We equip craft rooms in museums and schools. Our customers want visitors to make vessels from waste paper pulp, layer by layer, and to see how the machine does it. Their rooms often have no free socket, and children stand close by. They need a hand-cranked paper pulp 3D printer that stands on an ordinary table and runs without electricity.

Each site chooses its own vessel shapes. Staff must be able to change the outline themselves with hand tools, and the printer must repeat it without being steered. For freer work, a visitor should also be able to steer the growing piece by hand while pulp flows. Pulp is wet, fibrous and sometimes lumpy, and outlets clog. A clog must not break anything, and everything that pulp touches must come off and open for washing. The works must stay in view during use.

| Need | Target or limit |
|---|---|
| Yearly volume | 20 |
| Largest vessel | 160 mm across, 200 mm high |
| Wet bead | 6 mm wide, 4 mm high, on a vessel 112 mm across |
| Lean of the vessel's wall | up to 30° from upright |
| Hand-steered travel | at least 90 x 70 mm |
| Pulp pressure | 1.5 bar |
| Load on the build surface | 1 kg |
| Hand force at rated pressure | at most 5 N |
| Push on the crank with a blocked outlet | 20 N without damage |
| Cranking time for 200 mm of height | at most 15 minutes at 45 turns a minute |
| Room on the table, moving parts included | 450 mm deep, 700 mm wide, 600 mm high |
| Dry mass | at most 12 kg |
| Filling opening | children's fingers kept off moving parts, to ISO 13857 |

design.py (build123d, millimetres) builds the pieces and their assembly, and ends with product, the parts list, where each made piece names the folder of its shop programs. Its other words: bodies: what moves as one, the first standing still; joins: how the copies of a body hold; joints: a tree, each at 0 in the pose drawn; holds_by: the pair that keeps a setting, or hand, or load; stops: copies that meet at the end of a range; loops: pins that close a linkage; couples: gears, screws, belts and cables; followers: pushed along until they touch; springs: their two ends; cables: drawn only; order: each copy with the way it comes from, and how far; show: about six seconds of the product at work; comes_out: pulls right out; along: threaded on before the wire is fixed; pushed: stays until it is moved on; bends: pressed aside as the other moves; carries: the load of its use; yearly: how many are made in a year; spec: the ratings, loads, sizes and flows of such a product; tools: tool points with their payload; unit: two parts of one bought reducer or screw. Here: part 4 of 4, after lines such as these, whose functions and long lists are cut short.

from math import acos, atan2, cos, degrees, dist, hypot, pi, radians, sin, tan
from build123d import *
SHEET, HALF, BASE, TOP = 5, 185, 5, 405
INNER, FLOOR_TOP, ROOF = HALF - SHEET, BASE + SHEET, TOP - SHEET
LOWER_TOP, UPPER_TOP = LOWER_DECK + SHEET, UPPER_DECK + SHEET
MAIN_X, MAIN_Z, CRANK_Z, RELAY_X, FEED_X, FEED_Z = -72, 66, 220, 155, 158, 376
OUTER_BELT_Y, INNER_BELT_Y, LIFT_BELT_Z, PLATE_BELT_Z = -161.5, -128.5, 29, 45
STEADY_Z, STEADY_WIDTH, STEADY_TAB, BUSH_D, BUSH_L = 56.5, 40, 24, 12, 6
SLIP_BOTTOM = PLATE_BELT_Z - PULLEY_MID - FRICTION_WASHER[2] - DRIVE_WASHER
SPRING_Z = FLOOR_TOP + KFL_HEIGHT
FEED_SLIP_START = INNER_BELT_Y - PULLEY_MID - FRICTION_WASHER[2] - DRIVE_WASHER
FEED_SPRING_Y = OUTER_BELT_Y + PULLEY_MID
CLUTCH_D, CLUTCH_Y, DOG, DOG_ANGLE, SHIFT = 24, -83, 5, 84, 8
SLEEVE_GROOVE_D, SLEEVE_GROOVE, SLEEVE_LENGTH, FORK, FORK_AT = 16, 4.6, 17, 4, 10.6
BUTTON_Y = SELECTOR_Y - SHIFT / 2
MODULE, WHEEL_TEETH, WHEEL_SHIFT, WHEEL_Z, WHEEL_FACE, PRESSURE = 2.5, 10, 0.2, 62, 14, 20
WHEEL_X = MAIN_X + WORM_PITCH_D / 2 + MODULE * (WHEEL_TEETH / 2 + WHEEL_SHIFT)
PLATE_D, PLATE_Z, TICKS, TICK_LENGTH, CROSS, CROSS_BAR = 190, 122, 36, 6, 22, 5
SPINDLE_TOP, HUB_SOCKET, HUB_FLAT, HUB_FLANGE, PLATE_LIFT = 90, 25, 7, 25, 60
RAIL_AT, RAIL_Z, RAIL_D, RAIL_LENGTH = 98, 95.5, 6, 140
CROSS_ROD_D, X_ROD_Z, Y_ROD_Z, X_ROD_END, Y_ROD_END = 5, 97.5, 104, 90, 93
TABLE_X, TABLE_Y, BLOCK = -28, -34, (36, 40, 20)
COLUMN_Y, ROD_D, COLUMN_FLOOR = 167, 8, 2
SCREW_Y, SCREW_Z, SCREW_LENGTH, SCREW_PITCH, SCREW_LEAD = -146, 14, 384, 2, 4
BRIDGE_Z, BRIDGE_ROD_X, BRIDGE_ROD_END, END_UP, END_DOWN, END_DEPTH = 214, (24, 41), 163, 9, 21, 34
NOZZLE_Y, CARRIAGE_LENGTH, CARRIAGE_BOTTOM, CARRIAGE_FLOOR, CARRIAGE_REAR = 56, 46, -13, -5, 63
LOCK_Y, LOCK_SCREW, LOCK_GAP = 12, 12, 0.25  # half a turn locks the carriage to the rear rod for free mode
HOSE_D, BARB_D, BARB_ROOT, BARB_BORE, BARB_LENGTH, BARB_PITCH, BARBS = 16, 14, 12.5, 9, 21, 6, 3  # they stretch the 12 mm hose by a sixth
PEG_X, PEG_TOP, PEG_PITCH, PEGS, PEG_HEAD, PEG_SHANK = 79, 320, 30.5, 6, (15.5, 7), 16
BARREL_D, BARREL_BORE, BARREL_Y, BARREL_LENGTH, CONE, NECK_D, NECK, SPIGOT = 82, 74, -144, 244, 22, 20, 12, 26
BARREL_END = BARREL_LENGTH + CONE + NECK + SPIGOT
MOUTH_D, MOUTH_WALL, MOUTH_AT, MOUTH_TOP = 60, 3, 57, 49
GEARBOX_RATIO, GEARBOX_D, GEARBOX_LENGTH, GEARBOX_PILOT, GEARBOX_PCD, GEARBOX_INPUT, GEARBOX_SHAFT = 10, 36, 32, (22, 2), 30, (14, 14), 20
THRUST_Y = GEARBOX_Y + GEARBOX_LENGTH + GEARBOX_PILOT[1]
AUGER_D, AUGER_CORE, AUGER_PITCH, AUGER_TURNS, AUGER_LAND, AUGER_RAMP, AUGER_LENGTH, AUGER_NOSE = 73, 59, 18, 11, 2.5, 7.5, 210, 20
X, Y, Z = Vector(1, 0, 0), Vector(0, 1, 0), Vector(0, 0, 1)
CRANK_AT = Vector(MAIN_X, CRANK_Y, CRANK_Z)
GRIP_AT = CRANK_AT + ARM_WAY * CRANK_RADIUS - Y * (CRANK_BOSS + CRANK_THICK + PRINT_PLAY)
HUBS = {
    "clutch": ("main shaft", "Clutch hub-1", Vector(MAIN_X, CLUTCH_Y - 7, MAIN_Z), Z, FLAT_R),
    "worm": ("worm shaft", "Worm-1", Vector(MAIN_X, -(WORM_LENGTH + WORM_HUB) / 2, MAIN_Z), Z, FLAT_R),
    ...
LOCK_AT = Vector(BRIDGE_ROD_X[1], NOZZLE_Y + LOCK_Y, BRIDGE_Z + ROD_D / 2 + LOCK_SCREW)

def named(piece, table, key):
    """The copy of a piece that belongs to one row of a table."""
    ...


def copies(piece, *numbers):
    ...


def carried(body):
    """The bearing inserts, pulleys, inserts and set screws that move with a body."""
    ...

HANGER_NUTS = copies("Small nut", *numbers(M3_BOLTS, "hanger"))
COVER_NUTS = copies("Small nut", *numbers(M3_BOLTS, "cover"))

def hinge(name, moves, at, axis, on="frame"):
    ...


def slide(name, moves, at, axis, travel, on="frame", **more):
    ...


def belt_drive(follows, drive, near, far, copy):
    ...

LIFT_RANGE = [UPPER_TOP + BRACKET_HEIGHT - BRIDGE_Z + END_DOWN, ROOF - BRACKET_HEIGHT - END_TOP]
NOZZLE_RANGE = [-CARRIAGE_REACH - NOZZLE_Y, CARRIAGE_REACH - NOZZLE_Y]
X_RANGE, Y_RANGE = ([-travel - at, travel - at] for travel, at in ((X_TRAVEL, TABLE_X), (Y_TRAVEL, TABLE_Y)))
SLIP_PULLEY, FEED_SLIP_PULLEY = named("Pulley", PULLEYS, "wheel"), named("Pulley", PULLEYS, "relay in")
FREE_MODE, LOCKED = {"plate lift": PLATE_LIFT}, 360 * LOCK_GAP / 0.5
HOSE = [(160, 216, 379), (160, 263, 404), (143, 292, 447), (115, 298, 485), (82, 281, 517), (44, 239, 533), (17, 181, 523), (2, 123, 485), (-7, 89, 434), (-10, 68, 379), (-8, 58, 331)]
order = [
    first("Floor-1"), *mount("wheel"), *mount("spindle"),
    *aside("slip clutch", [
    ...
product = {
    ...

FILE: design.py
    "bodies": {
        "frame": ["Floor-1"],
        "crank": ["Crank arm-1", "Crank shaft-1", "Crank pin-1", "Crank washer-1", *carried("crank")],
        "grip": ["Grip-1", "Grip axle-1"],
        "main shaft": ["Main shaft-1", "Clutch hub-1", *carried("main shaft")],
        "relay shaft": ["Relay shaft-1", "Slip spring-2", *copies("Drive washer", 3, 4), *copies("Friction washer", 3, 4), "Shaft clip-2", *carried("relay shaft")],
        "feed slip pulley": [FEED_SLIP_PULLEY],
        "feed shaft": ["Feed shaft-1", "Feed pulley-1", "Gearbox input-1", *carried("feed shaft")],
        "auger": ["Gearbox output-1", "Thrust bearing race-1", "Hex hub-1", "Hex hub screw-1", "Auger-1", "Shaft seal-1", "Auger journal-1"],
        "worm shaft": ["Worm shaft-1", "Worm-1", *carried("worm shaft")],
        "clutch": ["Clutch sleeve-1"],
        "selector": ["Shifter-1", "Button-1", "Button dowel-1"],
        "wheel shaft": ["Wheel shaft-1", "Worm wheel-1", "Slip spring-1", *copies("Drive washer", 1, 2), *copies("Friction washer", 1, 2), "Shaft clip-1", *carried("wheel shaft")],
        "slip pulley": [SLIP_PULLEY],
        "spindle": ["Plate spindle-1", *carried("spindle")],
        "plate": ["Plate hub-1", "Plate boss-1", "Build plate-1", "Plate screw-1", "Insert-16"],
        "lead screw": ["Lead screw-1", *carried("lead screw")],
        "bridge": ["Drive end-1", "Idle end-1", "Lead nut-1", *copies("Bridge rod", 1, 2), *copies("Column bushing", 1, 2), *copies("Tapping screw", 1, 2, 3, 4), *carried("bridge")],
        "carriage": ["Carriage-1", "Nozzle-1", "Follower-1", "Follower eye-1", *copies("Guide pin", 1, 2), "Carriage bushing-1", "Short bushing-1", "Insert-15", *carried("carriage")],
        "lock": ["Lock screw-1"],
        "y beam": ["Y rod-1", *copies("Side slider", 1, 2), *copies("Rail bushing", 3, 4)],
        "x beam": ["X rod-1", *copies("End slider", 1, 2), *copies("Rail bushing", 1, 2)],
        "table": ["Centre block-1", "Insert-17", "Table knob-1", *copies("Knob rod", 1, 2), *copies("Block bushing", 1, 2), *carried("table")],
    },
    "joins": [
        *[[named("Insert", HUBS, key), row[1], "press"] for key, row in HUBS.items()],
        ["Insert-12", "Upper clamp-1", "press"], ["Insert-15", "Carriage-1", "press"], ["Insert-16", "Plate hub-1", "press"], ["Insert-17", "Centre block-1", "press"], *[[copy, "Upper deck-1", "press"] for copy in copies("Insert", 13, 14)],
        ["Shaft seal-1", "Auger-1", "press"], ["Bush-3", "Feed cap-1", "press"], ["Crank pin-1", "Crank shaft-1", "press"],
        # The rear wall has no brackets: its edges and tabs are bonded to the side walls with clear acrylic adhesive
        ["Rear wall-1", "Crank wall-1", "glue"], ["Rear wall-1", "Wire wall-1", "glue"],
        # Epoxy; bushes and bushings cure on their shafts and rods, which lines them up
        *[[a, b, "glue"] for a, b in (
            ("Clamp bolt-1", "Clamp knob-1"), ("Button dowel-1", "Button-1"), ("Button dowel-1", "Shifter-1"), ("Grip axle-1", "Grip-1"), ("Auger journal-1", "Auger-1"),
            ("Follower-1", "Carriage-1"), ("Carriage bushing-1", "Carriage-1"), ("Short bushing-1", "Carriage-1"), ("Bush-1", "Steady plate-1"), ("Bush-2", "Bush carrier-1"),
            ("Plate boss-1", "Build plate-1"))],
        *[[copy, "Barrel-1", "glue"] for copy in HANGER_NUTS],
        *[[copy, "Wire wall-1", "glue"] for copy in COVER_NUTS],
        *[[f"{piece}-{n}", holder, "glue"] for n in (1, 2) for piece, holder in (
            ("Guide pin", "Follower-1"), ("Guide pin", "Follower eye-1"), ("Knob rod", "Table knob-1"), ("End slider", "X rod-1"), ("Side slider", "Y rod-1"),
            ("Block bushing", "Centre block-1"))],
        *[[f"Rail bushing-{k + 1}", copy, "glue"] for k, copy in enumerate(copies("End slider", 1, 2) + copies("Side slider", 1, 2))],
        ["Column bushing-1", "Drive end-1", "clamp"], ["Column bushing-2", "Idle end-1", "clamp"],
        *[[copy, "Wire wall-1", "rests"] for copy in copies("Bending peg", *range(1, PEGS + 1))],
    ],
    "joints": [
        hinge("crank", "crank", CRANK_AT, Y),
        hinge("grip", "grip", GRIP_AT, Y, "crank"),
        hinge("main shaft", "main shaft", (MAIN_X, INNER_BELT_Y, MAIN_Z), Y),
        hinge("relay shaft", "relay shaft", (RELAY_X, INNER_BELT_Y, MAIN_Z), Y),
        {**hinge("feed slip", "feed slip pulley", (RELAY_X, INNER_BELT_Y, MAIN_Z), Y, "relay shaft"), "holds_by": ["Friction washer-3", FEED_SLIP_PULLEY]},
        hinge("feed shaft", "feed shaft", (FEED_X, BARREL_Y, FEED_Z), Y),
        hinge("auger", "auger", (FEED_X, THRUST_Y, FEED_Z), Y),
        hinge("worm shaft", "worm shaft", (MAIN_X, 0, MAIN_Z), Y),
        hinge("wheel shaft", "wheel shaft", (WHEEL_X, 0, MAIN_Z), Z),
        {**hinge("slip", "slip pulley", (WHEEL_X, 0, PLATE_BELT_Z), Z, "wheel shaft"), "holds_by": ["Friction washer-1", SLIP_PULLEY]},
        hinge("plate", "spindle", (0, 0, STEADY_Z), Z),
        hinge("lead screw", "lead screw", (0, SCREW_Y, LOWER_TOP), Z),
        slide("lift", "bridge", (0, -COLUMN_Y, BRIDGE_Z), Z, LIFT_RANGE),
        slide("nozzle", "carriage", (BRIDGE_ROD_X[0], NOZZLE_Y, BRIDGE_Z), Y, NOZZLE_RANGE, "bridge", holds_by=["Lock screw-1", "Bridge rod-2"]),
        {**hinge("nozzle lock", "lock", LOCK_AT, -Z, "carriage"), "type": "screw", "pitch": 0.5, "range": [-2 * 360 * LOCK_SCREW, LOCKED], "comes_out": True},
        slide("selector", "selector", (-INNER, BUTTON_Y, MAIN_Z), Y, [0, SHIFT], holds_by=["Detent leaf-1", "Button-1"]),
        slide("clutch", "clutch", (MAIN_X, CLUTCH_Y + FORK_AT, MAIN_Z), Y, [0, SHIFT], "worm shaft"),
        slide("plate lift", "plate", (0, 0, SPINDLE_TOP), Z, [0, PLATE_LIFT], "spindle", comes_out=True, holds_by="hand"),
        slide("table x", "y beam", (TABLE_X, RAIL_AT, RAIL_Z), X, X_RANGE, after=FREE_MODE),
        slide("table y", "table", (TABLE_X, TABLE_Y, Y_ROD_Z), Y, Y_RANGE, "y beam", after=FREE_MODE),
        slide("x beam", "x beam", (RAIL_AT, TABLE_Y, RAIL_Z), Y, Y_RANGE),
    ],
    "stops": [
        *[{"joint": "selector", "at": at, "between": ["Button-1", "Bezel-1"]} for at in (0, SHIFT)],
        {"joint": "lift", "at": LIFT_RANGE[0], "between": ["Drive end-1", "Column bracket-1"]},
        {"joint": "lift", "at": LIFT_RANGE[1], "between": ["Drive end-1", "Mirrored bracket-2"]},
        {"joint": "nozzle", "at": NOZZLE_RANGE[0], "between": ["Carriage-1", "Drive end-1"]},
        {"joint": "nozzle", "at": NOZZLE_RANGE[1], "between": ["Carriage-1", "Idle end-1"]},
        {"joint": "nozzle lock", "at": LOCKED, "between": ["Lock screw-1", "Bridge rod-2"]},
        {"joint": "table x", "at": X_RANGE[0], "between": ["Side slider-2", "Rail clip-4"]},
        {"joint": "table x", "at": X_RANGE[1], "between": ["Side slider-2", "Rail clip-3"]},
        {"joint": "table y", "at": Y_RANGE[0], "between": ["End slider-2", "Rail clip-1"]},
        {"joint": "table y", "at": Y_RANGE[1], "between": ["End slider-2", "Rail clip-2"]},
    ],
    "loops": [
        {"between": ["x beam", "table"], "type": "slot", "at": [TABLE_X, TABLE_Y, X_ROD_Z], "axis": [0, 0, 1], "along": [1, 0, 0]},
        {"between": ["selector", "clutch"], "type": "slot", "at": [MAIN_X, CLUTCH_Y + FORK_AT, MAIN_Z], "axis": [0, 0, 1], "along": [1, 0, 0]},
    ],
    "couples": [
        belt_drive("main shaft", "crank", "main in", "crank", "Crank belt-1"),
        belt_drive("relay shaft", "main shaft", "relay in", "main out", "Relay belt-1"),
        belt_drive("feed shaft", "relay shaft", "feed", "relay out", "Feed belt-1"),
        {"follows": "auger", "drive": "feed shaft", "ratio": 1 / GEARBOX_RATIO, "between": ["Gearbox output-1", "Gearbox input-1"], "unit": True},
        {"follows": "worm shaft", "drive": "main shaft", "ratio": 1, "between": ["Clutch sleeve-1", "Clutch hub-1"]},
        {"follows": "wheel shaft", "drive": "worm shaft", "ratio": -1 / WHEEL_TEETH, "between": ["Worm wheel-1", "Worm-1"]},
        belt_drive("plate", "wheel shaft", "spindle in", "wheel", "Plate belt-1"),
        belt_drive("lead screw", "plate", "lift", "spindle out", "Lift belt-1"),
        {"follows": "lift", "drive": "lead screw", "ratio": -SCREW_LEAD / 360, "between": ["Lead nut-1", "Lead screw-1"], "unit": True},
    ],
    "springs": [
        {"copy": "Slip spring-1", "from": ["wheel shaft", [WHEEL_X, 0, SPRING_Z]], "to": ["wheel shaft", [WHEEL_X, 0, SLIP_BOTTOM]]},
        {"copy": "Slip spring-2", "from": ["relay shaft", [RELAY_X, FEED_SPRING_Y, MAIN_Z]], "to": ["relay shaft", [RELAY_X, FEED_SLIP_START, MAIN_Z]]},
    ],
    "followers": [{"joint": "nozzle", "between": ["Guide pin-1", "Profile wire-1"], "pushed": True}],
    "bends": [[copy, "Button-1"] for copy in copies("Detent leaf", 1, 2)],
    # No motor, board, sensor or supply: the only line is the clear PVC pulp hose, 16 x 12, pushed over the barbs of barrel and nozzle.
    "cables": [{"d": HOSE_D, "finish": "#d9dae4 plastic", "through": [
        ["frame", [FEED_X, BARREL_Y + BARREL_END - BARB_LENGTH, FEED_Z], [0, 1, 0]],
        *[["frame", list(b), list((Vector(c) - Vector(a)).normalized())] for a, b, c in zip(HOSE, HOSE[1:], HOSE[2:8])],
        ["carriage", [0, NOZZLE_Y, BRIDGE_Z + CARRIAGE_FLOOR + 2], [0, 0, -1]]]}],
    # There are no drives: a hand on the crank moves feed, plate and lift, and a hand on the knob the table.
    "tools": [{"on": "Build plate-1", "at": [0, 0, PLATE_Z + SHEET], "payload_kg": 1}],
    "carries": [{"on": ["Build plate-1"], "newtons": 10}],
    "order": order,
    "show": [
        {"move": {"crank": 720}, "seconds": 2, "steady": True},
        {"move": {"crank": 72000}, "seconds": 2.5, "steady": True},
        {"move": {"selector": SHIFT, "nozzle lock": LOCKED}, "seconds": 0.4},
        {"move": {"plate lift": PLATE_LIFT}, "seconds": 0.5},
        {"move": {"table x": 60, "table y": 20}, "seconds": 0.6},
        {"move": {"table x": 20, "table y": 70}, "seconds": 0.6},
    ],
    "spec": {
        "grams": 8700,
        "loads": [{"joint": "crank", "newtons": 20}],
        # The medium is pulp, which is mostly water; it wets only barrel, cap, seals, auger, journal, hose and nozzle
        "flows": [{"of": "water", "bar": 1.5, "bore": 3, "in": [FEED_X, BARREL_Y + MOUTH_AT, FEED_Z + (AUGER_D + AUGER_CORE) / 4], "out": [FEED_X, BARREL_Y + BARREL_END - 6, FEED_Z]}],
    },
}
